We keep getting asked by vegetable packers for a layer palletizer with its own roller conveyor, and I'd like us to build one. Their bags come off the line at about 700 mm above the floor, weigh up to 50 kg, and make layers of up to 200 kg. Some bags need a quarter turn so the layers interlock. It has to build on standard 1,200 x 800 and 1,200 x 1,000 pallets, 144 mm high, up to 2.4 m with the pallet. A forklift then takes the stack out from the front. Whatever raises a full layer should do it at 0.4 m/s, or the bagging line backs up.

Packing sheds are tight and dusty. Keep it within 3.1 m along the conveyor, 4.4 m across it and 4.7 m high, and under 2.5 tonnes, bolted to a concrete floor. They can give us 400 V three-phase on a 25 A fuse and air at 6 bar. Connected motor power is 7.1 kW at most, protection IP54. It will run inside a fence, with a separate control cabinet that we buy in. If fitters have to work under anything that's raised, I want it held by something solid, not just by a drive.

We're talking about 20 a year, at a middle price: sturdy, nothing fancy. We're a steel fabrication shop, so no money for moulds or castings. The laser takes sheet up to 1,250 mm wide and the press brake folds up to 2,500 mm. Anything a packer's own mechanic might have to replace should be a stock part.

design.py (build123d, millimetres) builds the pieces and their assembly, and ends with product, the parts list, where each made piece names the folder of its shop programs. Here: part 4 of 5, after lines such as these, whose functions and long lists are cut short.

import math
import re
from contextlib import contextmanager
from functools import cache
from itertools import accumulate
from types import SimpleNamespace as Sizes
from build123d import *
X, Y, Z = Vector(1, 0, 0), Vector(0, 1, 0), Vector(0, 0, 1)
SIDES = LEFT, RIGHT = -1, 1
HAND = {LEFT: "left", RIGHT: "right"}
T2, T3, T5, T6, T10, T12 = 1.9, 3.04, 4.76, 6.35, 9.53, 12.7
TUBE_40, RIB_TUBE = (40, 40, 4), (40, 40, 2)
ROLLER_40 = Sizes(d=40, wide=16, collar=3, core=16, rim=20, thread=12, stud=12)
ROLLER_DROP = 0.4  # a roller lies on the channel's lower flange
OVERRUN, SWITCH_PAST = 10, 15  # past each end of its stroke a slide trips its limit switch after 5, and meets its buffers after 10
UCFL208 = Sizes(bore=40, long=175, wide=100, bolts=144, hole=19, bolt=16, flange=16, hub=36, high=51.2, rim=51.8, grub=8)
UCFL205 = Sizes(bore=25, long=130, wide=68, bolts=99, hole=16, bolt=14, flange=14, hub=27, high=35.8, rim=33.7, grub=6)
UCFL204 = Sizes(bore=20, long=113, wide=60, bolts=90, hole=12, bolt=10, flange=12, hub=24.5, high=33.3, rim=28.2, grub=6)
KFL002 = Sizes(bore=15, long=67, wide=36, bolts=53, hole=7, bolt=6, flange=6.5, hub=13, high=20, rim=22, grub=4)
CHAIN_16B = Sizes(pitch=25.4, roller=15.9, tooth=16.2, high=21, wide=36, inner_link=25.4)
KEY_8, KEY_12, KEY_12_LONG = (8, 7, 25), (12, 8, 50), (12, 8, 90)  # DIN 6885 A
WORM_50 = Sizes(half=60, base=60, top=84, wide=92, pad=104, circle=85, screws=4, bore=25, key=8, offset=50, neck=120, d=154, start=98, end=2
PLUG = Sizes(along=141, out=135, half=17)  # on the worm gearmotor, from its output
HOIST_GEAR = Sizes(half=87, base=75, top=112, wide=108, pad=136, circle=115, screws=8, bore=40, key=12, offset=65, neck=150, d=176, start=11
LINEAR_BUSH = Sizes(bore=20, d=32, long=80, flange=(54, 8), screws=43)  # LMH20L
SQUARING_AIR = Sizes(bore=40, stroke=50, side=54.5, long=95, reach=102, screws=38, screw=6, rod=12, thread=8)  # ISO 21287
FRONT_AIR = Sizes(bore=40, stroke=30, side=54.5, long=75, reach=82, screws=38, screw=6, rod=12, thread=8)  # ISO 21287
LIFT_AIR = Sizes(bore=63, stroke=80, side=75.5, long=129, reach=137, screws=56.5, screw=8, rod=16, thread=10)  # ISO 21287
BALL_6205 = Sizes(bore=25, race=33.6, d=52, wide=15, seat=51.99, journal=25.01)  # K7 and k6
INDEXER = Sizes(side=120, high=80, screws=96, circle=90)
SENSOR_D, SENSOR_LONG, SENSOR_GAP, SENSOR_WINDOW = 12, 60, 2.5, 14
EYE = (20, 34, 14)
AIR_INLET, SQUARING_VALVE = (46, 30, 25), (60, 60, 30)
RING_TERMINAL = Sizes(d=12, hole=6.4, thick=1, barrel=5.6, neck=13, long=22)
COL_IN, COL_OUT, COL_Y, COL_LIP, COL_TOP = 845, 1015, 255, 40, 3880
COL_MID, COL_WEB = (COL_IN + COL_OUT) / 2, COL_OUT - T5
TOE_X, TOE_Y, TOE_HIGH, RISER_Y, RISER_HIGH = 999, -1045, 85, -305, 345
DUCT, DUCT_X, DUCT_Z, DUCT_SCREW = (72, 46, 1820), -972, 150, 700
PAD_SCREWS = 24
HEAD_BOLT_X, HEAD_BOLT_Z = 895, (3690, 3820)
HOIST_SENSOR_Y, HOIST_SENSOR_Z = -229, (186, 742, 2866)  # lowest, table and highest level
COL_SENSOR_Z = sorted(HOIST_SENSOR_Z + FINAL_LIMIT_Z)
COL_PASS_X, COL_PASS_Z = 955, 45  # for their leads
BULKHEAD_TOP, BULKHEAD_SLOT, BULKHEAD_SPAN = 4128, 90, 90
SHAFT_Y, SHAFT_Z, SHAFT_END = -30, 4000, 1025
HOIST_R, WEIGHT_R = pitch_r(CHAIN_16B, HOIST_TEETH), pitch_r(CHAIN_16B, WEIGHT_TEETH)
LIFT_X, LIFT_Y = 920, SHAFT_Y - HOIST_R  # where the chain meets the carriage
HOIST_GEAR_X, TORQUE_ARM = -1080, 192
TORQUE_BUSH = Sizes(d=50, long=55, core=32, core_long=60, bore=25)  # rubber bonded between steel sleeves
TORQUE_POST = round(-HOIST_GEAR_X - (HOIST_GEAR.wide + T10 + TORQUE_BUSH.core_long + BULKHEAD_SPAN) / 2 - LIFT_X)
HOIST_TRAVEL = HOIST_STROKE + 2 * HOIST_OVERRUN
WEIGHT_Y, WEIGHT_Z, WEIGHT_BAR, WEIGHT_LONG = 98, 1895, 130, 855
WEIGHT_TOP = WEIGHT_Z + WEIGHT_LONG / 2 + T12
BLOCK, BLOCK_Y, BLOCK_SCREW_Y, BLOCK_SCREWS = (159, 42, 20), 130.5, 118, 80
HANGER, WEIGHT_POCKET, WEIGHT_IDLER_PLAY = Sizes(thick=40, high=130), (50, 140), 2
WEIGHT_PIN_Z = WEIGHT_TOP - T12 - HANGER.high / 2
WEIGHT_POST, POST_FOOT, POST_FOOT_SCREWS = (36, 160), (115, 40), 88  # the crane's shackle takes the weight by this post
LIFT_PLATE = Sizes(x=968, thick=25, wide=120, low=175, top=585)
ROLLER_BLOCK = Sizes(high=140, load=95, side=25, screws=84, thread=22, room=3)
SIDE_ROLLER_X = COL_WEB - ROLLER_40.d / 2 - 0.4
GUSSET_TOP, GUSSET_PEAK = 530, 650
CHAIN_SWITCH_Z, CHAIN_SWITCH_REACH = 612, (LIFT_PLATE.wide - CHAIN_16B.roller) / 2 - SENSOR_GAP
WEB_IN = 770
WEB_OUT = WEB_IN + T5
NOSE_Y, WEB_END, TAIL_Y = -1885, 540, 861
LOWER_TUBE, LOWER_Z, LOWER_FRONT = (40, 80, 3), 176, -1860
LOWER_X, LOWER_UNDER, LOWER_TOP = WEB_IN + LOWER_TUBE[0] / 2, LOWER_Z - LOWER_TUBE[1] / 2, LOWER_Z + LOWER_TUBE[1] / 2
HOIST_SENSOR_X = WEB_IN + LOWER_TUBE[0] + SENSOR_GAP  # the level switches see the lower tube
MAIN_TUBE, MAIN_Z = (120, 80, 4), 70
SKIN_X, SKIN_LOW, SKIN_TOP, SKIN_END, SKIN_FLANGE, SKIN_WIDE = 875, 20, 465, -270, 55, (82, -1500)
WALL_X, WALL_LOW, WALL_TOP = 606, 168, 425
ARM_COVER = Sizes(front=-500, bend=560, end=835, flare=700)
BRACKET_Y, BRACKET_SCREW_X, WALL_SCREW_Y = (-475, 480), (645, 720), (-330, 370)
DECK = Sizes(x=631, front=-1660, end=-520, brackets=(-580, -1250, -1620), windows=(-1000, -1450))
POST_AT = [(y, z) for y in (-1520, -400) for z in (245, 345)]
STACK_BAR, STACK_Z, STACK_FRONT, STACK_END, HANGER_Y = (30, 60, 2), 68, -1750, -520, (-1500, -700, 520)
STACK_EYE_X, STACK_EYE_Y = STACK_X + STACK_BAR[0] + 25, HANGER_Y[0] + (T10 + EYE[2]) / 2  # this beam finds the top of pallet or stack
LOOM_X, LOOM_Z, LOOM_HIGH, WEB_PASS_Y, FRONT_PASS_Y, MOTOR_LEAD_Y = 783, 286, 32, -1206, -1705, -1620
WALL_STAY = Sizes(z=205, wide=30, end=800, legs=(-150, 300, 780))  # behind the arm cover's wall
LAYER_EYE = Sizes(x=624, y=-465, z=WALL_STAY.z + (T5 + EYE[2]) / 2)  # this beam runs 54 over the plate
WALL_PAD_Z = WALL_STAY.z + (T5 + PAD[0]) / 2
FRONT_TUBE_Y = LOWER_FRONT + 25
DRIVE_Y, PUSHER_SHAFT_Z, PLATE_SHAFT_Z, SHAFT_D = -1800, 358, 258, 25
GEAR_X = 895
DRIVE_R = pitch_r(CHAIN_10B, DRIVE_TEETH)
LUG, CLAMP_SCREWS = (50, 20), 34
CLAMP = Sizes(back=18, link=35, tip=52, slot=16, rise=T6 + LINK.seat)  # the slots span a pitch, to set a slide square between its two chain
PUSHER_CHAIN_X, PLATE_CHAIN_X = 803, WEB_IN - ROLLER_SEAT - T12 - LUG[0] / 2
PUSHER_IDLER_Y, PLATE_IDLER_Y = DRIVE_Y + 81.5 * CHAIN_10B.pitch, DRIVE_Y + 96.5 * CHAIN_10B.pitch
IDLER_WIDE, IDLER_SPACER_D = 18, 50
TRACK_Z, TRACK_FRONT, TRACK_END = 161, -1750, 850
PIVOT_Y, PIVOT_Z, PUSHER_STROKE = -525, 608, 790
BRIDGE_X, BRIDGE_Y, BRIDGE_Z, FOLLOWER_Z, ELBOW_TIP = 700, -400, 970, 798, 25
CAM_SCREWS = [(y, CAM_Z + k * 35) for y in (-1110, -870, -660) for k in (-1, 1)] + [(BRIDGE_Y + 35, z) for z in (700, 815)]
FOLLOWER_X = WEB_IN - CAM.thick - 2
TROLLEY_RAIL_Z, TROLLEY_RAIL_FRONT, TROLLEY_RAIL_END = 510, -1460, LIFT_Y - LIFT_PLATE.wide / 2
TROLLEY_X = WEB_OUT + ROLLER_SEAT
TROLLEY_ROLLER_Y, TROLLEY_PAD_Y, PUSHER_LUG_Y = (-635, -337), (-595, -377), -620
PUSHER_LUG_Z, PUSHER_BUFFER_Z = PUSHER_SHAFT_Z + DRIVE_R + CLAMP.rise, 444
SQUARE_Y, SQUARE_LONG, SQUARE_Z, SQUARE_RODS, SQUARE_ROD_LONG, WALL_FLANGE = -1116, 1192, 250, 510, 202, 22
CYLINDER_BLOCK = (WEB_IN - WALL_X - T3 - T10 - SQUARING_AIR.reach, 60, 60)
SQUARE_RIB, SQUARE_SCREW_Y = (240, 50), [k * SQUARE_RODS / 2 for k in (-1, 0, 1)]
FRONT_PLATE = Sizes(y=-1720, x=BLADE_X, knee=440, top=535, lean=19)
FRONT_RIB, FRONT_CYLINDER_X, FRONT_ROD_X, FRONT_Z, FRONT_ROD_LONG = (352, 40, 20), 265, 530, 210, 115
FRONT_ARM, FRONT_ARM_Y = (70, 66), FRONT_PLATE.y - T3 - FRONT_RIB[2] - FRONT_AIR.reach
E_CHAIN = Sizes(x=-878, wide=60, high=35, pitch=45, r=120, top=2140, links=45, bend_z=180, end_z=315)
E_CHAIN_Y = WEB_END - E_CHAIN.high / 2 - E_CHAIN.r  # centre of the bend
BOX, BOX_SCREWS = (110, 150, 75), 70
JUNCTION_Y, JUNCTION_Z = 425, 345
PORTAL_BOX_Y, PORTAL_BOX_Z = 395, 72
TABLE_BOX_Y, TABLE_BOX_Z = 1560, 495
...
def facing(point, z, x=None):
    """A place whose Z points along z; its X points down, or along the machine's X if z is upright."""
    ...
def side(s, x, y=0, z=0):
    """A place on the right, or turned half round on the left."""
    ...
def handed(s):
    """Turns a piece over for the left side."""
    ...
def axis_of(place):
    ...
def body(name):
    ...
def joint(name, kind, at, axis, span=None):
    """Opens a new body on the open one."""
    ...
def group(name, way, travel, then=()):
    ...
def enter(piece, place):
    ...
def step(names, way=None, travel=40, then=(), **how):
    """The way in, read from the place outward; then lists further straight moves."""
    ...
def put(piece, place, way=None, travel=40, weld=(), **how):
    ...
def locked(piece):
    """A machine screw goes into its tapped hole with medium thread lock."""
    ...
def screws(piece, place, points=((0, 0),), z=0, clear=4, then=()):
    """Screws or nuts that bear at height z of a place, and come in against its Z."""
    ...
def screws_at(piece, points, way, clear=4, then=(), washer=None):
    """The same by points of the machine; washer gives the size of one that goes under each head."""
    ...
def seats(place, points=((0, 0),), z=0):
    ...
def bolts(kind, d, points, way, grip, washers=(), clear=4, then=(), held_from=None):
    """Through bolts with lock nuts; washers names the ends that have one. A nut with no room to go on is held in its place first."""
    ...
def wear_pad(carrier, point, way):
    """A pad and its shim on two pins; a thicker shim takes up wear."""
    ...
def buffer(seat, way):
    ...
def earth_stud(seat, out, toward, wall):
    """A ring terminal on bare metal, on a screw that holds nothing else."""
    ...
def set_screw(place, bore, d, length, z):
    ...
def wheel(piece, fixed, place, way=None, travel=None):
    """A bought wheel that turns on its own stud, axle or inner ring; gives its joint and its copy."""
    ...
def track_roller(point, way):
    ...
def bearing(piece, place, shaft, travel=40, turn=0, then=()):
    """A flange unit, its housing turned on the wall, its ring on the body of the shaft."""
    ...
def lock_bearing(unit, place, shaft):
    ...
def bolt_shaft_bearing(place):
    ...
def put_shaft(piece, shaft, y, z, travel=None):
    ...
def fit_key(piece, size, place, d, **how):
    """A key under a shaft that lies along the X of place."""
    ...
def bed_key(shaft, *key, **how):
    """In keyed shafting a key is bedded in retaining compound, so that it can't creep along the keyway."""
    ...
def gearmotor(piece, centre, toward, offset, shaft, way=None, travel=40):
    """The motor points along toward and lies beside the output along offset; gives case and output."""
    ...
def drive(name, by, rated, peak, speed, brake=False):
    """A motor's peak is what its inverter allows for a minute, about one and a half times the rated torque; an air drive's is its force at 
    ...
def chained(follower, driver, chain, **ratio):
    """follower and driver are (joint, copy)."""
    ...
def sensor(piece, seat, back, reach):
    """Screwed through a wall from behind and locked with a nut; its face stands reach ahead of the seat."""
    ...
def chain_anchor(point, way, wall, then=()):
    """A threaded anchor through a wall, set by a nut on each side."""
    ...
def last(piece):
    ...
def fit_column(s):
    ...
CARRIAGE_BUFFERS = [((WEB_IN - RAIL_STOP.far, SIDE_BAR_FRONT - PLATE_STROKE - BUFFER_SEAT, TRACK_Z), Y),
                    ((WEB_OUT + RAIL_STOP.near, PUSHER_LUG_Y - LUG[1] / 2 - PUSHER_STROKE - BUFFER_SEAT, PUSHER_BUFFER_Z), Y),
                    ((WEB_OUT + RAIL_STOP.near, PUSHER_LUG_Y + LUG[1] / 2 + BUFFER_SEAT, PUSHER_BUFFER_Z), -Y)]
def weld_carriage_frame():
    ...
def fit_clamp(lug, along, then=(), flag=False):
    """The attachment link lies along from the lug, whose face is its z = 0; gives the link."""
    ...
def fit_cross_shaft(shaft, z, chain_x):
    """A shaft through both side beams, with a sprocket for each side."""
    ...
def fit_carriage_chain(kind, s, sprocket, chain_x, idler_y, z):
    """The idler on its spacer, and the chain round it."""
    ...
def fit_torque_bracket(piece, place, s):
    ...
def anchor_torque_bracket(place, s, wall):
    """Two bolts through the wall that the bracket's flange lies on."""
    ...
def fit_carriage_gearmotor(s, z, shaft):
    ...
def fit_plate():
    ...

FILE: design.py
def fit_pusher():
    sprockets = fit_cross_shaft(PUSHER_SHAFT, PUSHER_SHAFT_Z, PUSHER_CHAIN_X)
    for s in SIDES:
        put(f"{HAND[s].title()} cam track", Pos(s * WEB_IN, 0, 0), -s * X)
        seat = WEB_IN - CAM_SLEEVE[2]
        for piece, x in (("Cam sleeve", WEB_IN), ("Cam washer", seat), ("Cap screw M5x20", seat - LARGE_WASHER[5][2])):
            screws_at(piece, [(s * x, y, z) for y, z in CAM_SCREWS], -s * X, 60)
    pivots = {s: facing((s * (TROLLEY_X + T12), PIVOT_Y, PIVOT_Z), s * X) for s in SIDES}
    with joint("pusher", "slide", (0, PIVOT_Y, TROLLEY_RAIL_Z), -Y, [-OVERRUN, PUSHER_STROKE + OVERRUN]):
        with joint("bridge swing", "hinge", (0, PIVOT_Y, PIVOT_Z), -X, [-4, 90]), group("bridge", Z, 400):
            beam = put("Bridge beam", Pos(0, BRIDGE_Y, BRIDGE_Z))
            heel = Pos(0, BRIDGE_Y + TUBE_40[0] / 2, BRIDGE_Z - TUBE_40[1] / 2 + 2)
            blade = put("Pusher blade", heel, Y, weld=[beam])
            for x in BLADE_RIB_X:
                put("Blade rib", heel * Pos(x, 0, T3), Z, 60, [beam, blade])
            for s in SIDES:
                leg = put("Bridge leg", Pos(s * BRIDGE_X, BRIDGE_Y, (BRIDGE_Z + PIVOT_Z - TUBE_40[1]) / 2), -Z, weld=[beam])
                elbow = put("Bridge elbow", Pos(s * BRIDGE_X, PIVOT_Y, PIVOT_Z), -Y, weld=[leg])
                put("Pivot pin", facing((s * (BRIDGE_X - 25), PIVOT_Y, PIVOT_Z), s * X), s * X, 60, [elbow])
                put("Follower boss", facing((s * (BRIDGE_X + TUBE_40[0] / 2), BRIDGE_Y, FOLLOWER_Z), s * X), s * X, weld=[leg])
                for tube, end, way in ((beam, (s * (BRIDGE_X + TUBE_40[0] / 2), BRIDGE_Y, BRIDGE_Z), s * X), (elbow, (s * BRIDGE_X, PIVOT_Y - ELBOW_TIP, PIVOT_Z), -Y),
                                       (leg, (s * BRIDGE_X, BRIDGE_Y, PIVOT_Z - TUBE_40[1] / 2), -Z)):
                    put("Bridge cap", facing(end, way), way, weld=[tube])
            put("Stripping edge", heel * Pos(0, 0, -T3), -Z)
            bolts("Button screw", 8, seats(heel, STRIP_BOLTS, -T3), -Z, 2 * T3)
        with body("bridge swing"):
            for s in SIDES:
                wheel("Cam roller", "Cam roller stud", facing((s * FOLLOWER_X, BRIDGE_Y, FOLLOWER_Z), s * X), travel=50)
        lugs = {s: Pos(s * PUSHER_CHAIN_X, PUSHER_LUG_Y, PUSHER_LUG_Z) * FLIP_Y for s in SIDES}
        for s in SIDES:
            inner, ears = facing((s * TROLLEY_X, PIVOT_Y, PIVOT_Z), -s * X), bolt_points(UCFL204, PIVOT_Y, PIVOT_Z, -45)
            with group(f"{HAND[s]} trolley", s * X, 150):
                plate = put("Trolley plate", Pos(s * (TROLLEY_X + T12 / 2), 0, 0))
                put("Chain lug", lugs[s], -Z, weld=[plate])
                for y in TROLLEY_ROLLER_Y:
                    track_roller((s * TROLLEY_X, y, TROLLEY_RAIL_Z - ROLLER_DROP), -s * X)
                for place, k in ((inner, -s), (pivots[s], s)):  # two units back to back keep the trolley square to the bridge
                    bearing("Pivot bearing", place, "bridge swing", turn=k * 45)
                bolts("Hex bolt", UCFL204.bolt, [(s * (TROLLEY_X + T12 + UCFL204.flange), y, z) for y, z in ears], s * X, T12 + 2 * UCFL204.flange)
                for y in TROLLEY_PAD_Y:
                    wear_pad(plate, (s * TROLLEY_X, y, TROLLEY_RAIL_Z), -s * X)
            for place in (inner, pivots[s]):
                lock_bearing(UCFL204, place, "bridge swing")
    for s in SIDES[::-1]:
        with body("pusher"):
            link = fit_clamp(lugs[s], -Y, flag=s == LEFT)
        chain = fit_carriage_chain("Pusher", s, sprockets[s], PUSHER_CHAIN_X, PUSHER_IDLER_Y, PUSHER_SHAFT_Z)
    chained(sprockets[LEFT], ("pusher", link), chain, ratio=math.degrees(1 / DRIVE_R))


def fit_linear_bush(place, travel=40):
    put("Linear bush", place, axis_of(place), travel)
    screws("Cap screw M5x14", place, grid(LINEAR_BUSH.screws, 0), LINEAR_BUSH.flange[1], LINEAR_BUSH.long)


def fit_squaring(s):
    name, inward = f"{HAND[s]} squaring", -s * X
    place = facing((s * (WEB_IN - CYLINDER_BLOCK[0]), SQUARE_Y, SQUARE_Z), inward, Y)
    for y, z in SQUARE_ROD_AT:
        fit_linear_bush(facing((s * WEB_IN, y, z), inward, Y), 200)
    put("Plate grommet", facing((s * WEB_OUT, WEB_PASS_Y, SQUARE_Z), inward), inward, 200)
    put("Cylinder block", place * Pos(0, 0, -CYLINDER_BLOCK[0] / 2), inward, 200)
    pair = [enter("Squaring cylinder", place)]
    with joint(name, "slide", place.position, inward, [0, SQUARING_AIR.stroke]):
        pair.append(enter("Squaring cylinder rod", place))
    step(pair, inward)
    screws("Hex bolt M6x65", place * FLIP_X, grid(SQUARING_AIR.screws, SQUARING_AIR.screws), CYLINDER_BLOCK[0] + T5)
    with body(name):
        for y, z in SQUARE_ROD_AT:
            put("Squaring rod", facing((s * (WALL_X + T3 + T10 + SQUARE_ROD_LONG), y, z), inward), inward, 200)
        with group(f"{name} plate", inward, 60):
            plate = put("Squaring plate", side(s, WALL_X, SQUARE_Y))
            for y in SQUARE_SCREW_Y:
                put("Squaring rib", side(s, WALL_X + T3, SQUARE_Y + y), -inward, weld=[plate])
        screws_at("Button screw M8x25", [(s * WALL_X, SQUARE_Y + y, SQUARE_Z) for y in SQUARE_SCREW_Y], inward)
    drive(name, pair, 700, 750, 200)


def fit_front_wall():
    name, pairs, back = "front squaring", [], FRONT_PLATE.y - T3 - FRONT_RIB[2]
    sliding = joint(name, "slide", (0, FRONT_ARM_Y, FRONT_Z), Y, [0, FRONT_AIR.stroke])
    put("Plate grommet", facing((-WEB_OUT, FRONT_PASS_Y, SQUARE_Z), X), X)
    for s in SIDES:
        fit_linear_bush(facing((s * FRONT_ROD_X, FRONT_ARM_Y, FRONT_Z), Y, X))
        place = facing((s * FRONT_CYLINDER_X, FRONT_ARM_Y, FRONT_Z), Y, X)
        pairs.append(enter("Front cylinder", place))
        with body(name):
            pairs.append(enter("Front cylinder rod", place))
        step(pairs[-2:], Y)
        screws("Hex bolt M6x20", place * FLIP_X, grid(FRONT_AIR.screws, FRONT_AIR.screws), T10, then=[60 * Z])
    with sliding:
        for s in SIDES:
            put("Front rod", facing((s * FRONT_ROD_X, back - FRONT_ROD_LONG, FRONT_Z), Y), Y, 130)
        with group("front wall", Y, 200):
            wall = put("Front wall", Pos(0, FRONT_PLATE.y, 0))
            for x in FRONT_RIB_X:
                put("Front wall rib", Pos(x, back + FRONT_RIB[2] / 2, FRONT_RIB_Z), -Y, weld=[wall])
        screws_at("Button screw M8x35", [(x, FRONT_PLATE.y, FRONT_Z) for x in FRONT_RIB_X], Y)
    drive(name, pairs[:2], 1400, 1500, 200)  # both cylinders together, on one valve


def fit_roller_block(s, z, k):
    """On the lift plate's lower end (k = -1) or its upper end (k = 1)."""
    seat = facing((s * (LIFT_PLATE.x - LIFT_PLATE.thick / 2), LIFT_Y, z), k * Z)
    lug_y, side_z = LIFT_Y - ROLLER_40.collar - ROLLER_40.wide / 2, z + k * ROLLER_BLOCK.side
    with group(f"roller block {len(PLACES.get('Roller block', [])) + 1}", k * Z, 60):
        carrier = put("Roller block", seat)
        put("Roller lug", side(s, SIDE_ROLLER_X, lug_y - T12 / 2, side_z), s * X, weld=[carrier])
        track_roller((s * SIDE_ROLLER_X, lug_y, side_z), Y)
        wheel("Load roller", "Load roller stud", facing((s * LIFT_PLATE.x, LIFT_Y, z + k * ROLLER_BLOCK.load), s * X))
    screws_at("Hex bolt M12x160", seats(seat, ROLLER_BLOCK_SCREWS, ROLLER_BLOCK.high), k * Z, washer=12)


def fit_carriage():
    with joint("hoist", "slide", (0, LIFT_Y, GUSSET_TOP), Z, [0, HOIST_TRAVEL]), group("carriage", X, 300):
        weld_carriage_frame()
        for s in SIDES:
            fit_roller_block(s, LIFT_PLATE.low, -1)
            fit_roller_block(s, LIFT_PLATE.top, 1)
            chain_anchor((s * LIFT_X, LIFT_Y, GUSSET_TOP), Z, T10, [-s * 30 * X, 120 * Y])
            sensor("Safety switch", (s * LIFT_X, LIFT_Y + LIFT_PLATE.wide / 2, CHAIN_SWITCH_Z), Y, CHAIN_SWITCH_REACH)
            for (x, y, z), way in CARRIAGE_BUFFERS:
                buffer((s * x, y, z), way)
            for seat, away in ((facing((s * LAYER_EYE.x, LAYER_EYE.y, WALL_STAY.z + T5 / 2), Z), -s * X),
                               (facing((s * STACK_EYE_X, HANGER_Y[0] + T10 / 2, STACK_Z), Y, X), -Z)):
                put("Layer eye", seat, axis_of(seat), then=[away * 150])
                screws("Cap screw M6x20", seat, z=EYE[2])
        fit_front_wall()
        put("Junction box", facing((-WEB_OUT, JUNCTION_Y, JUNCTION_Z), -X, Y), -X)
        screws_at("Hex bolt M6x16", [(-WEB_IN, y, z) for y, z in grid(0, BOX_SCREWS, JUNCTION_Y, JUNCTION_Z)], X)
        put("Squaring valve", facing((-WEB_OUT, *CARRIAGE_VALVE), -X), -X)
        screws_at("Hex bolt M6x16", [(-WEB_IN, y, z) for y, z in grid(0, PAD_SCREWS, *CARRIAGE_VALVE)], X)
        earth_stud((-WEB_OUT, *CARRIAGE_EARTH), -X, Y, T5)
        fit_plate()
        for y in PLATE_SENSOR_Y:
            sensor("Proximity switch", (-WEB_IN - LOWER_TUBE[0], y, TRACK_Z), -X, PLATE_SENSOR_REACH)
        for y, z in PUSHER_SENSORS:
            sensor("Proximity switch", (-WEB_IN, y, z), X, PUSHER_SENSOR_REACH)
        fit_pusher()
        for s in SIDES:
            fit_squaring(s)
        # 0.75 kW at 1400 rpm, 15:1 at 0.8 gives 61 N m; the chains run at a radius of 48
        drive("pusher", fit_carriage_gearmotor(LEFT, PUSHER_SHAFT_Z, "pusher shaft"), 1260, 1900, 470, True)
        drive("plate", fit_carriage_gearmotor(RIGHT, PLATE_SHAFT_Z, "plate shaft"), 1260, 1900, 470, True)
        for s in SIDES:
            put(f"{HAND[s].title()} side cover", Pos(s * SKIN_X, 0, 0), s * X, 200)
            screws_at("Button screw M6x12", [(s * SKIN_X, y, z) for y, z in POST_AT], s * X, washer=6)
            put(f"{HAND[s].title()} arm cover", Pos(), -s * X, 170)
            first, *others = [(s * x, y, WALL_TOP) for y in BRACKET_Y for x in BRACKET_SCREW_X]
            screws_at("Button screw M6x12", others, Z, then=[-s * 200 * X], washer=6)
            put("Layer eye", Pos(first), Z, 10)
            screws("Cap screw M6x25", Pos(first), z=EYE[2])
            screws_at("Button screw M6x12", [(s * WALL_X, y, WALL_PAD_Z + PAD_SCREWS / 2) for y in WALL_SCREW_Y], -s * X)
            put("Deck cover", Pos(0, 0, WALL_TOP - T2 / 2) * handed(s), Z, 5, then=[-s * 180 * X])
            screws_at("Button screw M6x12", [(s * x, y, WALL_TOP) for x, y in DECK_SCREWS], Z, washer=6)
        put("Cover grommet", facing((SKIN_X - T2, MOTOR_LEAD_Y, PLATE_SHAFT_Z + PLUG.along), X), X)


def fit_weight(s):
    name, centre = f"{HAND[s]} counterweight", Pos(s * LIFT_X, WEIGHT_Y, WEIGHT_Z)
    with joint(name, "slide", centre.position, -Z, [0, HOIST_TRAVEL / 2]), group(name, Z, 2600):
        first = put("Weight bar", centre * Pos(0, -WEIGHT_BAR / 2, -HANGER.high / 2))
        bars = [first, put("Weight bar", centre * Pos(0, WEIGHT_BAR / 2, -HANGER.high / 2), Y, weld=[first])]
        head, top = Pos(s * LIFT_X, WEIGHT_Y, WEIGHT_PIN_Z), Pos(s * LIFT_X, WEIGHT_Y, WEIGHT_TOP)
        hangers = [put("Weight hanger", head * Pos(k * (WEIGHT_BAR - HANGER.thick) / 2, 0, 0), Z, weld=bars) for k in (-1, 1)]
        for k in (-1, 1):
            put("Weight filler", head * Pos(0, k * (WEIGHT_BAR - WEIGHT_FILLER / 2), 0), k * Y, 80, hangers)
        for k, others in ((-1, bars), (1, hangers)):
            put("Weight cap", side(s, LIFT_X, WEIGHT_Y, WEIGHT_Z + k * (WEIGHT_LONG + T12) / 2), k * Z, weld=others)
        for flip in (Rot(), FLIP_Y):
            for turn in (0, 180):
                seat = Pos(s * COL_MID, WEIGHT_Y, WEIGHT_Z) * flip * Rot(0, 0, turn) * Pos(0, BLOCK_Y, WEIGHT_TOP - WEIGHT_Z)
                put("Guide block", seat, axis_of(seat))
                screws("Block sleeve", seat, BLOCK_HOLES)
                screws("Cap screw M8x20", seat, BLOCK_HOLES, BLOCK_SLEEVE[2])
        pin = facing(head.position, -s * X)
        wheel("Weight idler", "Weight idler ring", pin, Z, 200)
        step([enter("Hex bolt M16x150", pin * Pos(0, 0, WEIGHT_BAR / 2))], -s * X, 160)
        screws("Lock nut M16", pin * FLIP_X, z=WEIGHT_BAR / 2)
        with group(f"{HAND[s]} weight post", Z, 40):
            foot = put("Post foot", top)
            put("Weight post", top * Pos(0, 0, T10), Z, weld=[foot])
        screws("Hex bolt M10x20", top, grid(POST_FOOT_SCREWS, 0), T10)
    COUPLES.append({"follows": name, "drive": "hoist", "ratio": 0.5, "cable": True})

def fit_head():
    def on_shaft(x, way):
        return facing((x, SHAFT_Y, SHAFT_Z), way * X)

    inner = [on_shaft(T10 / 2, 1)] + [on_shaft(s * (LIFT_X - BULKHEAD_SPAN / 2), -s) for s in SIDES]
    outer = [on_shaft(s * (LIFT_X + BULKHEAD_SPAN / 2), s) for s in SIDES]
    post = facing((-LIFT_X - BULKHEAD_SPAN / 2, SHAFT_Y - TORQUE_ARM, SHAFT_Z), -X)
    with group("head", Z, 400):
        floor = put("Head floor", Pos(0, 0, COL_TOP))
        walls = [put("Bulkhead", Pos(x, 0, 0), Z, weld=[floor]) for x in sorted([0] + [s * LIFT_X + k * (BULKHEAD_SPAN - T10) / 2 for s in SIDES for k in (-1, 1)])]
        put("Torque post", post, -X, weld=walls[:1])
        for k in (-1, 1):
            put("Head cheek", Pos(0, k * (COL_Y + T5 / 2), 0), k * Y, weld=[floor, *walls])
        for s in SIDES:
            chain_anchor((s * LIFT_X, WEIGHT_Y + WEIGHT_R, COL_TOP), -Z, T5)
        with group("hoist shaft", Z, 400):
            with joint("hoist shaft", "hinge", (0, SHAFT_Y, SHAFT_Z), X):
                shaft = put_shaft("Hoist shaft", HOIST_SHAFT, SHAFT_Y, SHAFT_Z)
            for place, s in zip(inner, (RIGHT, *SIDES)):
                housing = enter("Head bearing", place * Rot(0, 0, 90))
                with body("hoist shaft"):
                    step([housing, enter("Head bearing ring", place)], s * X, 1200 - abs(place.position.X))
            with body("hoist shaft"):
                for s in SIDES:
                    bed_key(shaft, "Hoist sprocket key", KEY_12, Pos(s * LIFT_X, SHAFT_Y, SHAFT_Z), UCFL208.bore)
                    put("Hoist sprocket", on_shaft(s * LIFT_X, s), s * X, 260)
                    set_screw(on_shaft(s * LIFT_X, s), UCFL208.bore, 8, 20, GRUB_AT)
        for place in outer:
            bearing("Head bearing", place, "hoist shaft", 200, 90)
        for place in inner + outer:
            bolts("Hex bolt", UCFL208.bolt, seats(place, bolt_points(UCFL208, tilt=90), UCFL208.flange), axis_of(place), UCFL208.flange + T10, clear=60, held_from=Z)
            lock_bearing(UCFL208, place, "hoist shaft")
        with body("hoist shaft"):
            put("Hoist sleeve", on_shaft(HOIST_GEAR_X + HOIST_GEAR.wide / 2, 1), -X, 130)
            bed_key(shaft, "Hoist gear key", KEY_12_LONG, Pos(HOIST_GEAR_X, SHAFT_Y, SHAFT_Z), UCFL208.bore)
        with group("hoist drive", -X, 200):
            pair = gearmotor("Hoist gearmotor", (HOIST_GEAR_X, SHAFT_Y, SHAFT_Z), Y, Z, "hoist shaft")
            with group("torque arm", X, 40):
                arm = put("Torque arm", Pos(HOIST_GEAR_X + HOIST_GEAR.wide / 2, SHAFT_Y, SHAFT_Z))
                eye = post * Pos(0, 0, TORQUE_POST + TORQUE_BUSH.core_long / 2)
                boss = put("Torque boss", eye * Pos(0, 0, -TORQUE_BUSH.long / 2), -X, 60, [arm])
                JOINS.append([put("Torque bush", eye, -X, 70), boss, "press"])
            screws("Hex bolt M8x25", on_shaft(HOIST_GEAR_X + HOIST_GEAR.wide / 2, 1), TORQUE_ARM_SCREWS, T10)
        outside = post * Pos(0, 0, TORQUE_POST + TORQUE_BUSH.core_long)
        put("End washer", outside, -X)
        screws("Hex bolt M12x25", outside, z=T6)
        with body("hoist shaft"):
            put("End washer", on_shaft(HOIST_SHAFT.ends[0], -1), -X)
            screws("Hex bolt M12x25", on_shaft(HOIST_SHAFT.ends[0], -1), z=T6)
    for k in (-1, 1):
        for s in SIDES:
            bolts("Hex bolt", 12, [(s * HEAD_BOLT_X, k * (COL_Y + T5), z) for z in HEAD_BOLT_Z], k * Y, 2 * T5, ["head", "nut"], COL_LIP - 12, [-s * 200 * X])
    COUPLES.append({"follows": "hoist shaft", "drive": "hoist", "ratio": -math.degrees(1 / HOIST_R), "cable": True})
    # The motor is wired in delta and runs on its inverter's 87 Hz curve, so that it keeps its full torque at the top speed
    drive("hoist", pair, 6900, 10000, 400, True)


def fit_portal_wiring():
    with body("hoist"):
        put("Energy chain bend", Pos(E_CHAIN.x, E_CHAIN_Y, E_CHAIN.bend_z), Z, 110, then=[-300 * X])
        bolts("Cap screw", 6, [(x, WEB_END - 4, z) for x, z in grid(PAD_SCREWS, 0, E_CHAIN.x, E_CHAIN.end_z)], -Y, 4 + T5, ["head"])
    for k in (0, 1):
        z = DUCT_Z + (k + 0.5) * DUCT[2]
        put("Cable duct", Pos(DUCT_X, COL_Y + T10, z), Y)
        screws_at("Button screw M6x12", [(DUCT_X + i * PAD_SCREWS / 2, COL_Y + T10 + T2, z + i * DUCT_SCREW) for i in (-1, 1)], Y, washer=6)
    put("Energy chain run", Pos(E_CHAIN.x, COL_Y + T10 + E_CHAIN.high / 2, E_CHAIN.top), Y)
    screws_at("Cap screw M6x14", [(x, COL_Y + T10 + 4, z) for x, z in grid(PAD_SCREWS, 0, E_CHAIN.x, E_CHAIN.top)], Y, washer=6)
    put("Connector box", facing((T10 / 2 - TOE_X, PORTAL_BOX_Y, PORTAL_BOX_Z), X), Z, 200)
    put("Air inlet", facing((T10 / 2 - TOE_X, *PORTAL_INLET), X), X, 60, then=[-60 * Z, 100 * X])
    screws_at("Button screw M6x20", [(-T10 / 2 - TOE_X, y, z) for y, z in grid(BOX_SCREWS, 0, PORTAL_BOX_Y, PORTAL_BOX_Z) + grid(0, PAD_SCREWS, *PORTAL_INLET)], -X)
    earth_stud((T10 / 2 - TOE_X, *PORTAL_EARTH), X, -Y, T10)


TABLE_SIDES = ((TABLE_FRONT, -1), (TABLE_REAR, 1))  # outer face, and the way out along Y


def weld_zone_pads(zone, frames):
    for frame, (face, k) in zip(frames, TABLE_SIDES):
        for x, z in cover_screws(zone):
            put("Cover pad", facing((x, face, z), k * Y), k * Y, weld=[frame])
    for s in SIDES:
        put("Motor guide", facing((zone.x + s * (MOTOR_PLATE[0] + MOTOR_GUIDE[0] + 1) / 2, TABLE_REAR, zone.z - TAKE_UP.middle), Y, X), Y, weld=frames[1:])


def fit_table_frame():
    with group("infeed frame", -X, 100):
        front = put("Front infeed frame", Pos(0, TABLE_FRONT, 0))
        members = [put("Turner member", Pos(CROSS_X + s * (TURNER_HALF + T5 / 2), 0, 0), Y, weld=[front]) for s in SIDES]
        put("Turner shelf", Pos(CROSS_X, CROSS_Y, SHELF_Z), Z, 100, members)
        put("Valve bracket", Pos(VALVE_X, VALVE_Y, TURNER_TOP), Z, weld=members[:1])
        weld_zone_pads(INFEED, [front, put("Rear infeed frame", Pos(0, TABLE_REAR, 0), Y, 60, members)])
    with group("row frame", X, 100):
        front = put("Front row frame", Pos(0, TABLE_FRONT, 0))
        members = [put("Comb member", Pos(COMB_X + s * (COMB_HALF + T5 / 2), 0, 0), Y, weld=[front]) for s in SIDES]
        rear = put("Rear row frame", Pos(0, TABLE_REAR, 0), Y, 60, members)
        for x in COMB_CHAIN_X:
            cheeks = [put("Idler cheek", Pos(x + s * (IDLER_BOX.wide + T5) / 2, TABLE_REAR, 0), Y, weld=[rear]) for s in SIDES]
            put("Idler hood", Pos(x, TABLE_REAR, 0), Y, 130, cheeks)
        weld_zone_pads(ROW, [front, rear])
        for x in COMB_BEARING_X:
            put("Bearing bracket", Pos(x, COMB_SHAFT_Y, COMB_SHAFT_Z), Y, weld=[front])
        posts = [(Vector(COMB_X + s * COMB_BUFFERS / 2, y, COMB_BUFFER_Z), way, frame) for y, way, frame in ((FRONT_IN, Y, front), (REAR_IN, -Y, rear)) for s in SIDES]
        for foot, way, frame in posts:
            put("Buffer post", facing(foot, way), way, weld=[frame])
        for foot, way, _ in posts:
            buffer(foot + way * BUFFER_POST, way)
    for face, k in TABLE_SIDES:
        put("Splice plate", Pos(TABLE_SEAM, face + k * T5 / 2, SPLICE_Z), k * Y)
        bolts("Button screw", 8, [(x, face + k * T5, z) for x, z in grid(*SPLICE_SCREWS, TABLE_SEAM, SPLICE_Z)], k * Y, T5 + T6, ["head"])


def fit_legs():
    for n, x in enumerate(LEG_X, 1):
        with group(f"trestle {n}", -Z, 120):
            brace = put("Leg brace", Pos(x, TABLE_Y, BRACE_Z))
            for face, k in TABLE_SIDES:
                leg = put("Table leg", Pos(x, TABLE_Y + k * LEG_Y, 0), k * Y, weld=[brace])
                put("Leg head", Pos(x, face + k * T5 / 2, 0), k * Y, weld=[leg])
            for face, k in TABLE_SIDES:
                y = TABLE_Y + k * LEG_Y
                with group(f"foot {2 * n + min(k, 0)}", -Z, 160):
                    ANCHORED.append(put("Foot plate", Pos(x, y, 0)))
                    put("Foot tube", Pos(x, y, 0), Z, weld=ANCHORED[-1:])
                bolts("Hex bolt", 10, [(x + LEG[0] / 2, y, LEG_PIN_Z)], X, LEG[0])
        for face, k in TABLE_SIDES:
            bolts("Hex bolt", 8, [(u, face + k * T5, z) for u, z in grid(LEG_SCREWS, 0, x, LEG_SCREW_Z)], k * Y, T5 + T6, ["head"],
                  then=[math.copysign(100, x) * X, -k * 100 * Y])


def fit_turner():
    def level(z):
        return Pos(CROSS_X, CROSS_Y, z)

    for _, y in grid(0, LIFT_RODS):
        fit_linear_bush(level(SHELF_Z - T10) * Pos(0, y, 0) * FLIP_X)
    cylinder = [enter("Lift cylinder", level(LIFT_BASE))]
    with joint("cross lift", "slide", (CROSS_X, CROSS_Y, INDEXER_Z), Z, [-CROSS_UP, LIFT_AIR.stroke - CROSS_UP]):
        cylinder.append(enter("Lift cylinder rod", level(LIFT_BASE + CROSS_UP)))
    step(cylinder, -Z, 80)
    screws("Hex bolt M8x20", level(SHELF_Z), grid(LIFT_AIR.screws, LIFT_AIR.screws))
    with body("cross lift"):
        put("Rod spacer", level(INDEXER_Z - T10 - ROD_SPACER), Z)
        with group("lift table", Z, 250):
            put("Lift table", level(INDEXER_Z))
            for _, y in grid(0, LIFT_RODS):
                put("Lift rod", level(INDEXER_Z - T10 - LIFT_ROD_LONG) * Pos(0, y, 0), -Z)
            screws("Hex bolt M8x20", level(INDEXER_Z), grid(0, LIFT_RODS))
        screws("Countersunk screw M10x35", level(INDEXER_Z))
        actuator = [enter("Rotary actuator", level(INDEXER_Z))]
        with joint("cross turn", "hinge", (CROSS_X, CROSS_Y, HOUSING_Z), Z):
            actuator.append(enter("Rotary actuator output", level(INDEXER_Z)))
        step(actuator, Z)
        screws("Hex bolt M8x20", level(INDEXER_Z) * FLIP_X, grid(INDEXER.screws, INDEXER.screws), T10, 2, [200 * Y])
        with group("spindle", Z, 100):
            housing, rings = put("Spindle housing", level(HOUSING_Z)), []
            for z, way in ((HOUSING_Z, -Z), (HOUSING_Z + HOUSING.high - BALL_6205.wide, Z)):
                race = enter("Spindle bearing outer", level(z))
                with body("cross turn"):
                    rings.append(enter("Spindle bearing inner", level(z)))
                step([race, rings[-1]], way)
                JOINS.append([race, housing, "press"])
            with body("cross turn"):
                spindle = put("Spindle", level(SPINDLE.low), Z, 130)
                JOINS.extend([inner, spindle, "press"] for inner in rings)
                JOINS.append([put("Circlip", level(HOUSING_Z - 1.25), -Z, 60), spindle, "snap"])
                fit_key("Drive key", KEY_8, level(SPINDLE.low + SPINDLE_KEY) * Rot(0, -90, 0), SHAFT_D)
        screws("Cap screw M8x25", level(HOUSING_Z), circle_of(INDEXER.circle), HOUSING.foot)
    put("Valve block", Pos(VALVE_X, VALVE_Y, TURNER_TOP + T5), Z)
    screws("Hex bolt M6x16", Pos(VALVE_X, VALVE_Y, TURNER_TOP) * FLIP_X, grid(VALVE_SCREWS, 0))
    drive("cross lift", cylinder, 1500, 1870, 270)
    drive("cross turn", actuator, 40, 50, 150)


def fit_comb():
    centre = Pos(0, COMB_SHAFT_Y, COMB_SHAFT_Z)
    face = centre * Pos(COMB_GEAR_X - WORM_50.wide / 2, 0, 0) * FLIP_Y
    hubs = [facing((x, COMB_SHAFT_Y, COMB_SHAFT_Z), -X) for x in COMB_CHAIN_X]
    turning = joint("comb shaft", "hinge", centre.position, X)
    with group("comb drive", Y, 200):
        pair = gearmotor("Comb gearmotor", (COMB_GEAR_X, COMB_SHAFT_Y, COMB_SHAFT_Z), -Z, Y, "comb shaft")
        fit_torque_bracket("Left torque bracket", face, LEFT)
    anchor_torque_bracket(face, LEFT, T6)
    bearings = [facing((x, COMB_SHAFT_Y, COMB_SHAFT_Z), way) for x, way in (*[(x, -X) for x in COMB_BEARING_X], (COMB_X + COMB_HALF + T5, X))]
    for place in bearings:
        bearing("Shaft bearing", place, "comb shaft", turn=90)
        bolt_shaft_bearing(place)
    with turning:
        sprockets = [("comb shaft", put("Comb sprocket", hub, Y, 100)) for hub in hubs]
        shaft = put_shaft("Comb shaft", COMB_SHAFT, COMB_SHAFT_Y, COMB_SHAFT_Z, 1400)
        for x in COMB_SHAFT.keys:  # slid along the keyway into the hubs
            bed_key(shaft, "Drive key", KEY_8, centre * Pos(x, 0, 0), SHAFT_D, way=X, travel=65 if x == COMB_GEAR_X else 30, then=[-20 * Z])
        for hub in hubs:
            set_screw(hub, SHAFT_D, 6, 10, GRUB_AT)
    for place in bearings:
        lock_bearing(UCFL205, place, "comb shaft")
    for s in SIDES:
        put("Plate grommet", facing((COMB_X + s * COMB_HALF, TABLE_Y, MEMBER_PASS_Z), s * X), s * X)
    idlers = []
    for x in COMB_CHAIN_X:
        pin = facing((x, COMB_IDLER_Y, COMB_SHAFT_Z), X)
        idlers.append(wheel("Comb idler", "Comb idler ring", pin, -Z, 120))
        for flip in (Rot(), FLIP_X):
            put("Comb idler spacer", pin * flip * Pos(0, 0, IDLER_WIDE / 2), -Z, 100)
        bolts("Hex bolt", 16, seats(pin, z=IDLER_BOX.wide / 2 + T5), X, IDLER_BOX.wide + 2 * T5, ["head", "nut"])
    lugs = [Pos(x, COMB_Y + (COMB_TUBE[0] + LUG[1]) / 2, COMB_SHAFT_Z + COMB_R + CLAMP.rise) * FLIP_Y for x in COMB_CHAIN_X]
    with group("comb", Z, 250):
        with joint("comb", "slide", (COMB_X, COMB_Y, COMB_Z), Y, [COMB_OUT - OVERRUN, COMB_BACK + OVERRUN]):
            beam = put("Comb beam", Pos(COMB_X, COMB_Y, COMB_Z))
            for x in FINGER_X:
                put("Comb tine", Pos(x, 0, 0), Z, weld=[beam])
            for lug in lugs:
                put("Chain lug", lug, Y, weld=[beam])
            ends = [put("Comb end plate", Pos(COMB_X + s * (COMB_END - T12 / 2), 0, 0), s * X, weld=[beam]) for s in SIDES]
            for s, end in zip(SIDES, ends):
                for y in COMB_ROLLER_Y:
                    track_roller((COMB_X + s * COMB_END, y, COMB_Z - ROLLER_DROP), s * X)
                wear_pad(end, (COMB_X + s * COMB_END, COMB_Y, COMB_Z), s * X)
            links = [fit_clamp(lug, Y) for lug in lugs]
        for s in SIDES:
            with group(f"{HAND[s]} comb rail", s * X, 40):
                back = Pos(COMB_X, 0, COMB_Z) * side(-s, RAIL_BACK[0] - COMB_HALF)
                rail = put("Comb rail", Pos(0, TABLE_Y, 0) * back)
                put("Rail back", Pos(0, TABLE_Y, 0) * back * Pos(-RAIL_BACK[0] / 2, 0, 0), s * X, weld=[rail])
    for s in SIDES:
        screws_at("Hex bolt M8x16", [(COMB_X + s * (COMB_HALF + T5), TABLE_Y + y, COMB_Z) for y in COMB_RAIL_SCREWS], s * X, washer=8)
    for x, free, sprocket in zip(COMB_CHAIN_X, idlers, sprockets):
        chain = put("Comb chain", facing((x, COMB_SHAFT_Y, COMB_SHAFT_Z), X, Y), in_place="wound")
        chained(free, sprocket, chain)
    wall = COMB_X - COMB_HALF - T5
    for y, z in COMB_SENSORS:
        sensor("Proximity switch", (wall, y, z), -X, COMB_SENSOR_REACH)
    put("Connector box", facing((wall, TABLE_BOX_Y, TABLE_BOX_Z), -X), -X)
    put("Air inlet", facing((wall, *TABLE_INLET), -X), -X)
    screws_at("Hex bolt M6x16", [(wall + T5, y, z) for y, z in grid(BOX_SCREWS, 0, TABLE_BOX_Y, TABLE_BOX_Z) + grid(0, PAD_SCREWS, *TABLE_INLET)], X)
    earth_stud((wall, *TABLE_EARTH), -X, Y, T5)
    chained(sprockets[-1], ("comb", links[-1]), chain, ratio=-math.degrees(1 / COMB_R))
    drive("comb", pair, 1170, 1750, 370, True)  # 0.55 kW at 1400 rpm, 15:1 at 0.8 gives 45 N m; the chains run at a radius of 38


def fit_split_roller(n, x):
    def along(y):
        return facing((x, y, ROLL_Z), Y)

    name, hub = f"split roller {n}", facing((x, ROLL_CHAIN_Y, ROLL_Z), -Y)
    if abs(x - CROSS_X) < CROSS.square:
        middle = [("Short sleeve", CROSS_Y - CROSS.square + CROSS.gap / 2), ("Short sleeve", CROSS_Y + HUB_GAP)]
    else:
        middle = [("Middle sleeve", CROSS_Y - CROSS.square + CROSS.gap / 2), ("Middle sleeve", CROSS_Y + CROSS.gap / 2)]
    with joint(name, "hinge", (x, TABLE_Y, ROLL_Z), Y), group(name, Z, 80):
        shaft = put("Roller shaft", along(TABLE_FRONT - KFL002.high))
        for piece, y in (("Front sleeve", ROLL_FRONT), *middle, ("Rear sleeve", CROSS_Y + SLEEVE_GAP)):
            JOINS.append([put(piece, along(y), Y, TABLE_REAR + 30 - y), shaft, "glue"])
        sprocket = put("Roller sprocket", hub, Y, 80)
        set_screw(hub, KFL002.bore, 6, 6, GRUB_AT)
    for face, k in TABLE_SIDES:
        place = facing((x, face, ROLL_Z), k * Y)
        bearing("Roller bearing", place, name, turn=90 - k * SPLIT_TILT)
        screws_at("Cap screw M6x14", [(u, face + k * KFL002.flange, z) for u, z in bolt_points(KFL002, x, ROLL_Z, SPLIT_TILT)], k * Y)
        lock_bearing(KFL002, place, name)
    return name, sprocket


def fit_plain_roller(piece, x):
    """Its screws are started, it drops into the frames' slots, and they are tightened."""
    with group(f"roller {ROLL_X.index(x) + 1}", Z, 80):
        roller = wheel(piece, f"{piece} axle", facing((x, TABLE_Y, ROLL_Z), Y))
        for face, k in TABLE_SIDES:
            screws_at("Button screw M8x20", [(x, face, ROLL_Z)], k * Y)
    return roller


def fit_zone(zone):
    idlers = []
    for x, z in grid(zone.snubs, 0, zone.x, SNUB_Z):
        track_roller((x, REAR_IN, z), -Y)
        screws_at("Thin nut M12", [(x, TABLE_REAR, z)], Y)
    for x in zone_idler_x(zone):
        idlers.append(wheel("Zone idler", "Zone idler ring", facing((x, ROLL_CHAIN_Y, ZONE_IDLER_Z), -Y)))
        bolts("Hex bolt", 16, [(x, TABLE_REAR, ZONE_IDLER_Z)], Y, T6 + 2 * (REAR_IN - ROLL_CHAIN_Y))
    put(f"{zone.name.title()} wear strip", Pos(0, REAR_IN, WEAR_STRIP_Z), -Y, 30)
    screws_at("Tapping screw 4.2x22", [(x, TABLE_REAR, WEAR_STRIP_Z) for x in strip_screws(zone)], Y)
    first, *driven, final = within(zone, PLAIN_X)
    rollers = [fit_split_roller(n, x) for n, x in enumerate(within(zone, SPLIT_X), 1)] + [fit_plain_roller("Conveyor roller", x) for x in driven]
    for x in (first, final):
        fit_plain_roller("Idle roller", x)
    fit_zone_drive(zone, rollers, idlers)


def fit_end_stop():
    with joint("end stop", "slide", (STOP.x, TABLE_Y, COVER_SCREW_Z), -X, [0, STOP.set]), group("end stop", Z, 150):
        stop = put("End stop", Pos(STOP.x, TABLE_Y, 0))
        rib = put("End stop rib", Pos(STOP.x, TABLE_Y, STOP.rib), X, weld=[stop])
        for face, k in TABLE_SIDES:
            gusset = put("End stop gusset", Pos(STOP.x, face + k * (COVER_OUT + T3 / 2), 0), k * Y, weld=[stop, rib])
        sensor("Row sensor", (STOP.x + T3, TABLE_Y, STOP.eye), X, T3)
    for face, k in TABLE_SIDES:
        screws_at("Button screw M8x16", [(x, face + k * (COVER_OUT + T3), COVER_SCREW_Z) for x in STOP_SCREW_X], k * Y)
    JOINTS[-1]["holds_by"] = [last(locked("Button screw M8x16")), gusset]


def fit_zone_drive(zone, rollers, idlers):
    name, seat = f"{zone.name} rollers", facing((zone.x, TABLE_REAR, zone.z), Y)
    hub, stub = facing((zone.x, ROLL_CHAIN_Y, zone.z), Y), Pos(zone.x, STUB_Y, zone.z) * Rot(0, 0, 90)
    turning = joint(name, "hinge", hub.position, -Y)
    with group(f"{zone.name} drive", Y, 80):
        pair = gearmotor("Roller gearmotor", (zone.x, ZONE_GEAR_Y, zone.z), -Z, X, name)
        put("Motor spacer", seat * Pos(0, 0, T5), -Y)
        put("Motor plate", Pos(seat.position), -Y)
        screws("Hex bolt M8x55", seat * FLIP_X, circle_of(WORM_50.circle))
        with turning:
            with group(f"{zone.name} stub", -Y, 180):
                put("Drive stub", facing(stub.position, Y))
                put("Stub sleeve", facing((zone.x, STUB_SLEEVE_Y, zone.z), Y), -Y, 80)
                for x, size in STUB_KEYWAYS:
                    fit_key("Drive key", size, stub * Pos(x, 0, 0), SHAFT_D)
                sprocket = name, put("Zone sprocket", hub, -Y)
                set_screw(hub, SHAFT_D, 6, 10, GRUB_AT)
            end = facing((zone.x, ZONE_GEAR_Y + WORM_50.wide / 2, zone.z), Y)
            put("Large washer", end, Y)
            screws("Hex bolt M12x20", end, z=3)
    bolts("Hex bolt", 8, [(x, TABLE_REAR + T5, z) for x, z in motor_screws(zone)], Y, T5 + T6, ["head"], 150)
    chain = put(f"{zone.name.title()} chain", facing(hub.position, -Y, X), in_place="wound")
    for free in idlers:
        chained(free, sprocket, chain)
    for roller in rollers:  # they mesh with the chain's outside
        chained(roller, sprocket, chain, crossed=True)
    drive(name, pair, 30, 45, 700)  # 0.55 kW, 10:1 at 0.84; 700 degrees a second feed at 0.46 m/s


def fit_table():
    with group("table", Y, 300):
        fit_table_frame()
        fit_turner()
        fit_comb()
        fit_legs()
        for zone in (INFEED, ROW):
            fit_zone(zone)
            put(f"{zone.name.title()} edge cover", Pos(0, TABLE_FRONT, 0), -Y)
        with group("infeed guard", Y, 80):
            guard, shelf = put("Infeed chain guard", Pos(0, TABLE_REAR, 0)), Pos(BAG_EYE.x, BAG_EYE.y, CHAIN_GUARD[1])
            put("Sensor shelf", shelf, Z, weld=[guard])
        put("Bag eye", shelf * Pos(0, 0, T5) * Rot(0, 0, 90), Z)
        bolts("Cap screw", 6, seats(shelf, z=T5 + EYE[2]), Z, T5 + EYE[2])
        put("Row chain guard", Pos(0, TABLE_REAR, 0), Y, 80)
        for face, k in TABLE_SIDES:
            screws_at("Button screw M8x12", [(x, face + k * COVER_OUT, COVER_SCREW_Z) for x in INFEED.covers + ROW.covers], k * Y)
        fit_end_stop()
        with body("cross turn"):
            put("Turning cross", Pos(CROSS_X, CROSS_Y, CROSS_TOP), Z)
            screws("Countersunk screw M6x20", Pos(CROSS_X, CROSS_Y, CROSS_TOP), circle_of(CROSS.screws))


def fit_machine():
    fit_column(LEFT)
    fit_carriage()
    fit_column(RIGHT)
    for s in SIDES:
        fit_weight(s)
    fit_head()
    fit_portal_wiring()
    fit_table()


# ---------------------------------------------------------------- lift chains and wiring
# Lines leave boxes and motors by glands or plugs, and are clipped to the steel that they follow; glands and clips are left off


ANCHOR_EYE = 55
LIFT_CHAIN_LONG = 2 * (SHAFT_Z - WEIGHT_PIN_Z - ANCHOR_EYE) + COL_TOP - GUSSET_TOP + math.pi * (HOIST_R + WEIGHT_R)
LIFT_PITCHES = 2 * round((LIFT_CHAIN_LONG / CHAIN_16B.pitch - 1) / 2) + 1  # an inner link at each end; the anchors' nuts take up the rest


def lift_chain(s):
    """16B-1 chain, 60 kN: from the carriage over the head sprocket, under the weight's idler, and up to the head."""
    x, weight, pin = s * LIFT_X, f"{HAND[s]} counterweight", WEIGHT_PIN_Z
    lift = 6

    def wrap(on, y, z, r, angle, turn):
        a = math.radians(angle)
        return [on, [x, y + r * math.cos(a), z + r * math.sin(a)], [0, -turn * math.sin(a), turn * math.cos(a)]]

    return {"d": 20, "finish": "steel", "through": [
        ["hoist", [x, LIFT_Y, GUSSET_TOP + 66], [0, 0, 1]],
        *[wrap("hoist shaft" if a == 90 else "frame", SHAFT_Y, SHAFT_Z, HOIST_R + lift, a, -1) for a in (180, 135, 100, 90, 80, 45, 0)],
        *[wrap(weight, WEIGHT_Y, pin, WEIGHT_R + lift, a, 1) for a in range(180, 361, 45)],
        ["frame", [x, WEIGHT_Y + WEIGHT_R, COL_TOP - 66], [0, 0, 1]]]}


POWER, SIGNAL, AIR, EARTH = "#55585c plastic", "#8a8d90 plastic", "#4a8fd0 plastic", "#7fb52a plastic"


def cable(d, finish, on, start, *moves):
    """A line from start through corners. Each move gives the ordinates that change, and the body from there on."""
    # Bends have a radius of three diameters
    corners = [(on, Vector(start))]
    for move in moves:
        on, last = move.get("on", on), corners[-1][1]
        point = Vector(move.get("x", last.X), move.get("y", last.Y), move.get("z", last.Z))
        if (point - last).length > 0.1:
            corners.append((on, point))
    legs = [b - a for (_, a), (_, b) in zip(corners, corners[1:])]
    through = [[corners[0][0], list(corners[0][1]), list(legs[0].normalized())]]
    for (on, corner), before, after in zip(corners[1:], legs, legs[1:]):
        setback = min(3.2 * d * math.tan(math.radians(before.get_angle(after) / 2)) + 1, 0.48 * before.length, 0.48 * after.length)
        through += [[on, list(corner + leg.normalized() * k * setback), list(leg.normalized())] for k, leg in ((-1, before), (1, after))]
    return {"d": d, "finish": finish, "through": through + [[corners[-1][0], list(corners[-1][1]), list(legs[-1].normalized())]]}


to = dict
BOX_HALF = [(size - 3) / 2 for size in BOX[:2]]


def earth_lead(on, wall, out, stud, box_y):
    """6 mm2, from a ring terminal to the side of its box."""
    toward = math.copysign(1, box_y - stud[0])
    barrel = stud[0] + toward * RING_TERMINAL.long
    return cable(4.5, EARTH, on, (wall + out * 3, barrel, stud[1]), to(y=barrel + toward * 10), to(x=wall + out * 10, y=box_y - toward * 8), to(y=box_y))

def portal_wiring():
    top, duct_y, chain_y, heel = PORTAL_BOX_Z + BOX_HALF[0], COL_Y + 24, COL_Y + T10 + E_CHAIN.high / 2, T10 / 2 - TOE_X
    lines = [earth_lead("frame", heel, 1, PORTAL_EARTH, PORTAL_BOX_Y + BOX_HALF[1])]
    into_duct = [to(z=top + 50), to(y=duct_y, z=top + 200)]
    terminals_y, terminals_z = SHAFT_Y + HOIST_GEAR.start + 20 + HOIST_GEAR.box[0], SHAFT_Z - 52
    for d, finish, dx in ((11, POWER, -12), (7, SIGNAL, -1)):
        lines.append(cable(d, finish, "frame", (DUCT_X + dx, PORTAL_BOX_Y - 50, top), *into_duct, to(z=COL_TOP - 50),
                           to(x=HOIST_GEAR_X + 2 * dx, y=duct_y + 20, z=terminals_z), to(y=terminals_y)))
    bend = [to(y=E_CHAIN_Y + u, z=E_CHAIN.bend_z + v) for u, v in circle_of(2 * E_CHAIN.r, 16, 180)[1:9]]
    for k, (d, finish) in enumerate(((11, POWER), (10, SIGNAL), (8, AIR)), -1):
        x = DUCT_X + 18 - 10 * k
        if finish == AIR:
            source = [(heel + AIR_INLET[2] / 2, PORTAL_INLET[0], PORTAL_INLET[1] + AIR_INLET[0] / 2), to(z=top + 20), to(x=x, y=duct_y + 14, z=top + 90)]
            sink = [to(y=CARRIAGE_VALVE[0] + 20, z=CARRIAGE_VALVE[1]), to(x=-WEB_OUT - SQUARING_VALVE[2])]
        else:
            source = [(x, PORTAL_BOX_Y - 20, top), to(z=top + 50), to(y=duct_y + 14, z=top + 200)]
            sink = [to(x=-WEB_OUT - 25), to(y=JUNCTION_Y + BOX_HALF[0])]
        lines.append(cable(d, finish, "frame", *source, to(z=E_CHAIN.top - 100), to(y=duct_y + 45, z=E_CHAIN.top + 150 + 13 * k),
                           to(x=E_CHAIN.x + 14 * k), to(y=chain_y, z=E_CHAIN.top + 50), to(z=E_CHAIN.top), to(z=E_CHAIN.bend_z, on="hoist"), *bend,
                           to(z=JUNCTION_Z + 45 - 14 * k), *sink))
    for k, z in enumerate(COL_SENSOR_Z, -2):
        lines.append(cable(4, SIGNAL, "frame", (-HOIST_SENSOR_X - SENSOR_LONG, HOIST_SENSOR_Y, z), to(x=-COL_PASS_X - 5 * k), to(y=T5 + 3 - COL_Y, z=z - 80),
                           to(z=T10 + 4), to(y=COL_Y - 60), to(z=COL_PASS_Z), to(y=PORTAL_BOX_Y - BOX_HALF[1])))
    return lines


def carriage_wiring():
    def line(d, finish, s, lane, *moves):
        """From the junction box or the valve along a side beam; lines for the right one cross behind the main tube, under the plate."""
        x, z = LOOM_X + lane[0], LOOM_Z + lane[1]
        crossing = LIFT_Y + MAIN_TUBE[0] / 2 + 110 + lane[0]
        if finish == AIR:
            source = [(-x - 12 * (s == RIGHT), CARRIAGE_VALVE[0] - SQUARING_VALVE[1] / 2, CARRIAGE_VALVE[1] + 12 * s + lane[0]), to(y=CARRIAGE_VALVE[0] - 60),
                      to(x=-x if s == LEFT else -beside, y=CARRIAGE_VALVE[0] - 180, z=z + 2 * lane[0] * (s == RIGHT))]
        else:
            source = [(-x, JUNCTION_Y - BOX_HALF[0], z) if s == LEFT else (-beside, JUNCTION_Y - BOX_HALF[0], z + 3 * lane[0])]
        across = [to(y=crossing), to(z=MAIN_Z + lane[1]), to(x=-WALL_X, y=crossing - 104), to(x=WALL_X), to(x=beside, y=crossing), to(z=z), to(x=x, y=crossing - 80)]
        return cable(d, finish, "hoist", *source, *across * (s == RIGHT), *moves)

    def through_web(s, dy, dz, x):
        return [to(y=WEB_PASS_Y + 120), to(x=s * LOOM_X, y=WEB_PASS_Y + dy), to(z=SQUARE_Z + dz), to(x=s * x)]

    cylinder_y, gallery_z, beside = SQUARE_Y - SQUARING_AIR.side / 2, WALL_TOP - 43, WEB_IN + LOWER_TUBE[0] + 12
    lines = [earth_lead("hoist", -WEB_OUT, -1, CARRIAGE_EARTH, JUNCTION_Y - BOX_HALF[0]),
             cable(4, SIGNAL, "hoist", (-WEB_OUT - 15, JUNCTION_Y - BOX_HALF[0], CARRIAGE_VALVE[1]), to(y=CARRIAGE_VALVE[0] + SQUARING_VALVE[1] / 2))]
    for s, shaft_z, riser_x in ((LEFT, PUSHER_SHAFT_Z, LOOM_X), (RIGHT, PLATE_SHAFT_Z, SKIN_X - 40)):  # over the pusher's chain, or under it
        lines.append(line(10, POWER, s, (0, -6), to(y=MOTOR_LEAD_Y), to(x=s * riser_x), to(z=shaft_z + PLUG.along), to(x=s * GEAR_X), to(y=DRIVE_Y + PLUG.out)))
        for k, port in enumerate((10, SQUARING_AIR.long - 10)):
            lines.append(line(6, AIR, s, (7 * k, 9), *through_web(s, 7, 7 * k, WEB_IN - CYLINDER_BLOCK[0] - port), to(y=cylinder_y)))
        lines.append(line(4, SIGNAL, s, (0, 2), *through_web(s, 0, -4, WEB_IN - 80), to(y=cylinder_y)))
        for lane, x, y, z in ((5, BRACKET_SCREW_X[0], BRACKET_Y[0], WALL_TOP + EYE[2] / 2), (9, LAYER_EYE.x + 4, LAYER_EYE.y, LAYER_EYE.z)):
            lines.append(line(4, SIGNAL, s, (lane, 2), *through_web(s, 5 - lane, 6, WEB_IN - 15 - lane), to(z=gallery_z + 5 - lane), to(y=ARM_COVER.front - 12),
                              to(x=s * x), to(z=z), to(y=y - EYE[1] / 2)))
        lines.append(line(4, SIGNAL, s, (19, -3), to(y=STACK_EYE_Y), to(x=s * beside), to(z=STACK_Z), to(x=s * (STACK_EYE_X + EYE[0] / 2))))
        gusset, plug = LIFT_Y + LIFT_PLATE.wide / 2 + 5, LIFT_Y + LIFT_PLATE.wide / 2 - CHAIN_SWITCH_REACH + SENSOR_LONG
        lines.append(line(4, SIGNAL, s, (14, -3), to(y=gusset), to(x=s * beside, z=GUSSET_TOP - 20), to(x=s * LIFT_X, y=plug + 16, z=CHAIN_SWITCH_Z - 50),
                          to(z=CHAIN_SWITCH_Z), to(y=plug)))
    for k, (y, z) in enumerate(PUSHER_SENSORS):
        plug = WEB_IN + PUSHER_SENSOR_REACH - SENSOR_LONG
        lines.append(line(4, SIGNAL, LEFT, (14 + 5 * k, 2), *through_web(LEFT, -7, 5 * k - 4, plug - 35), to(z=gallery_z), to(y=(y + WEB_PASS_Y) / 2), to(y=y, z=z),
                          to(x=-plug)))
    plug = WEB_IN + LOWER_TUBE[0] - PLATE_SENSOR_REACH + SENSOR_LONG
    front, rear = [[to(y=y - way * 25), to(x=-plug - 25, y=y), to(z=TRACK_Z), to(x=-plug)] for y, way in zip(PLATE_SENSOR_Y, (-1, 1))]
    lines.append(line(4, SIGNAL, LEFT, (14, -8), *front))
    lines.append(cable(4, SIGNAL, "hoist", (-beside, JUNCTION_Y, JUNCTION_Z - BOX_HALF[1]), to(z=LOWER_TOP - 10), *rear))
    flank = FRONT_CYLINDER_X + FRONT_AIR.side / 2
    for k, (d, finish, port) in enumerate(((6, AIR, 10), (4, SIGNAL, FRONT_AIR.long / 2), (6, AIR, FRONT_AIR.long - 10)), -1):  # along the front cross tube
        tube_y, tube_z, port_y = FRONT_TUBE_Y - 12 - 6 * k, FRONT_TUBE_TOP + 5, FRONT_ARM_Y + port
        lines.append(line(d, finish, LEFT, (14 + 6 * k, 9), to(y=FRONT_PASS_Y + 7 * k), to(z=SQUARE_Z), to(x=-DECK.x + 7 * k), to(y=FRONT_TUBE_Y + 40, z=tube_z),
                          to(y=tube_y), to(x=-flank - 50 - 7 * k), to(y=port_y, z=FRONT_Z), to(x=-flank)))
        if finish == AIR:  # from a tee on the left cylinder to the right one
            inner = flank - FRONT_AIR.side
            lines.append(cable(d, finish, "hoist", (-inner, port_y, FRONT_Z), to(x=50 - inner), to(x=100 - inner, y=tube_y, z=tube_z), to(x=inner - 100),
                               to(x=inner - 50, y=port_y, z=FRONT_Z), to(x=inner)))
    return lines
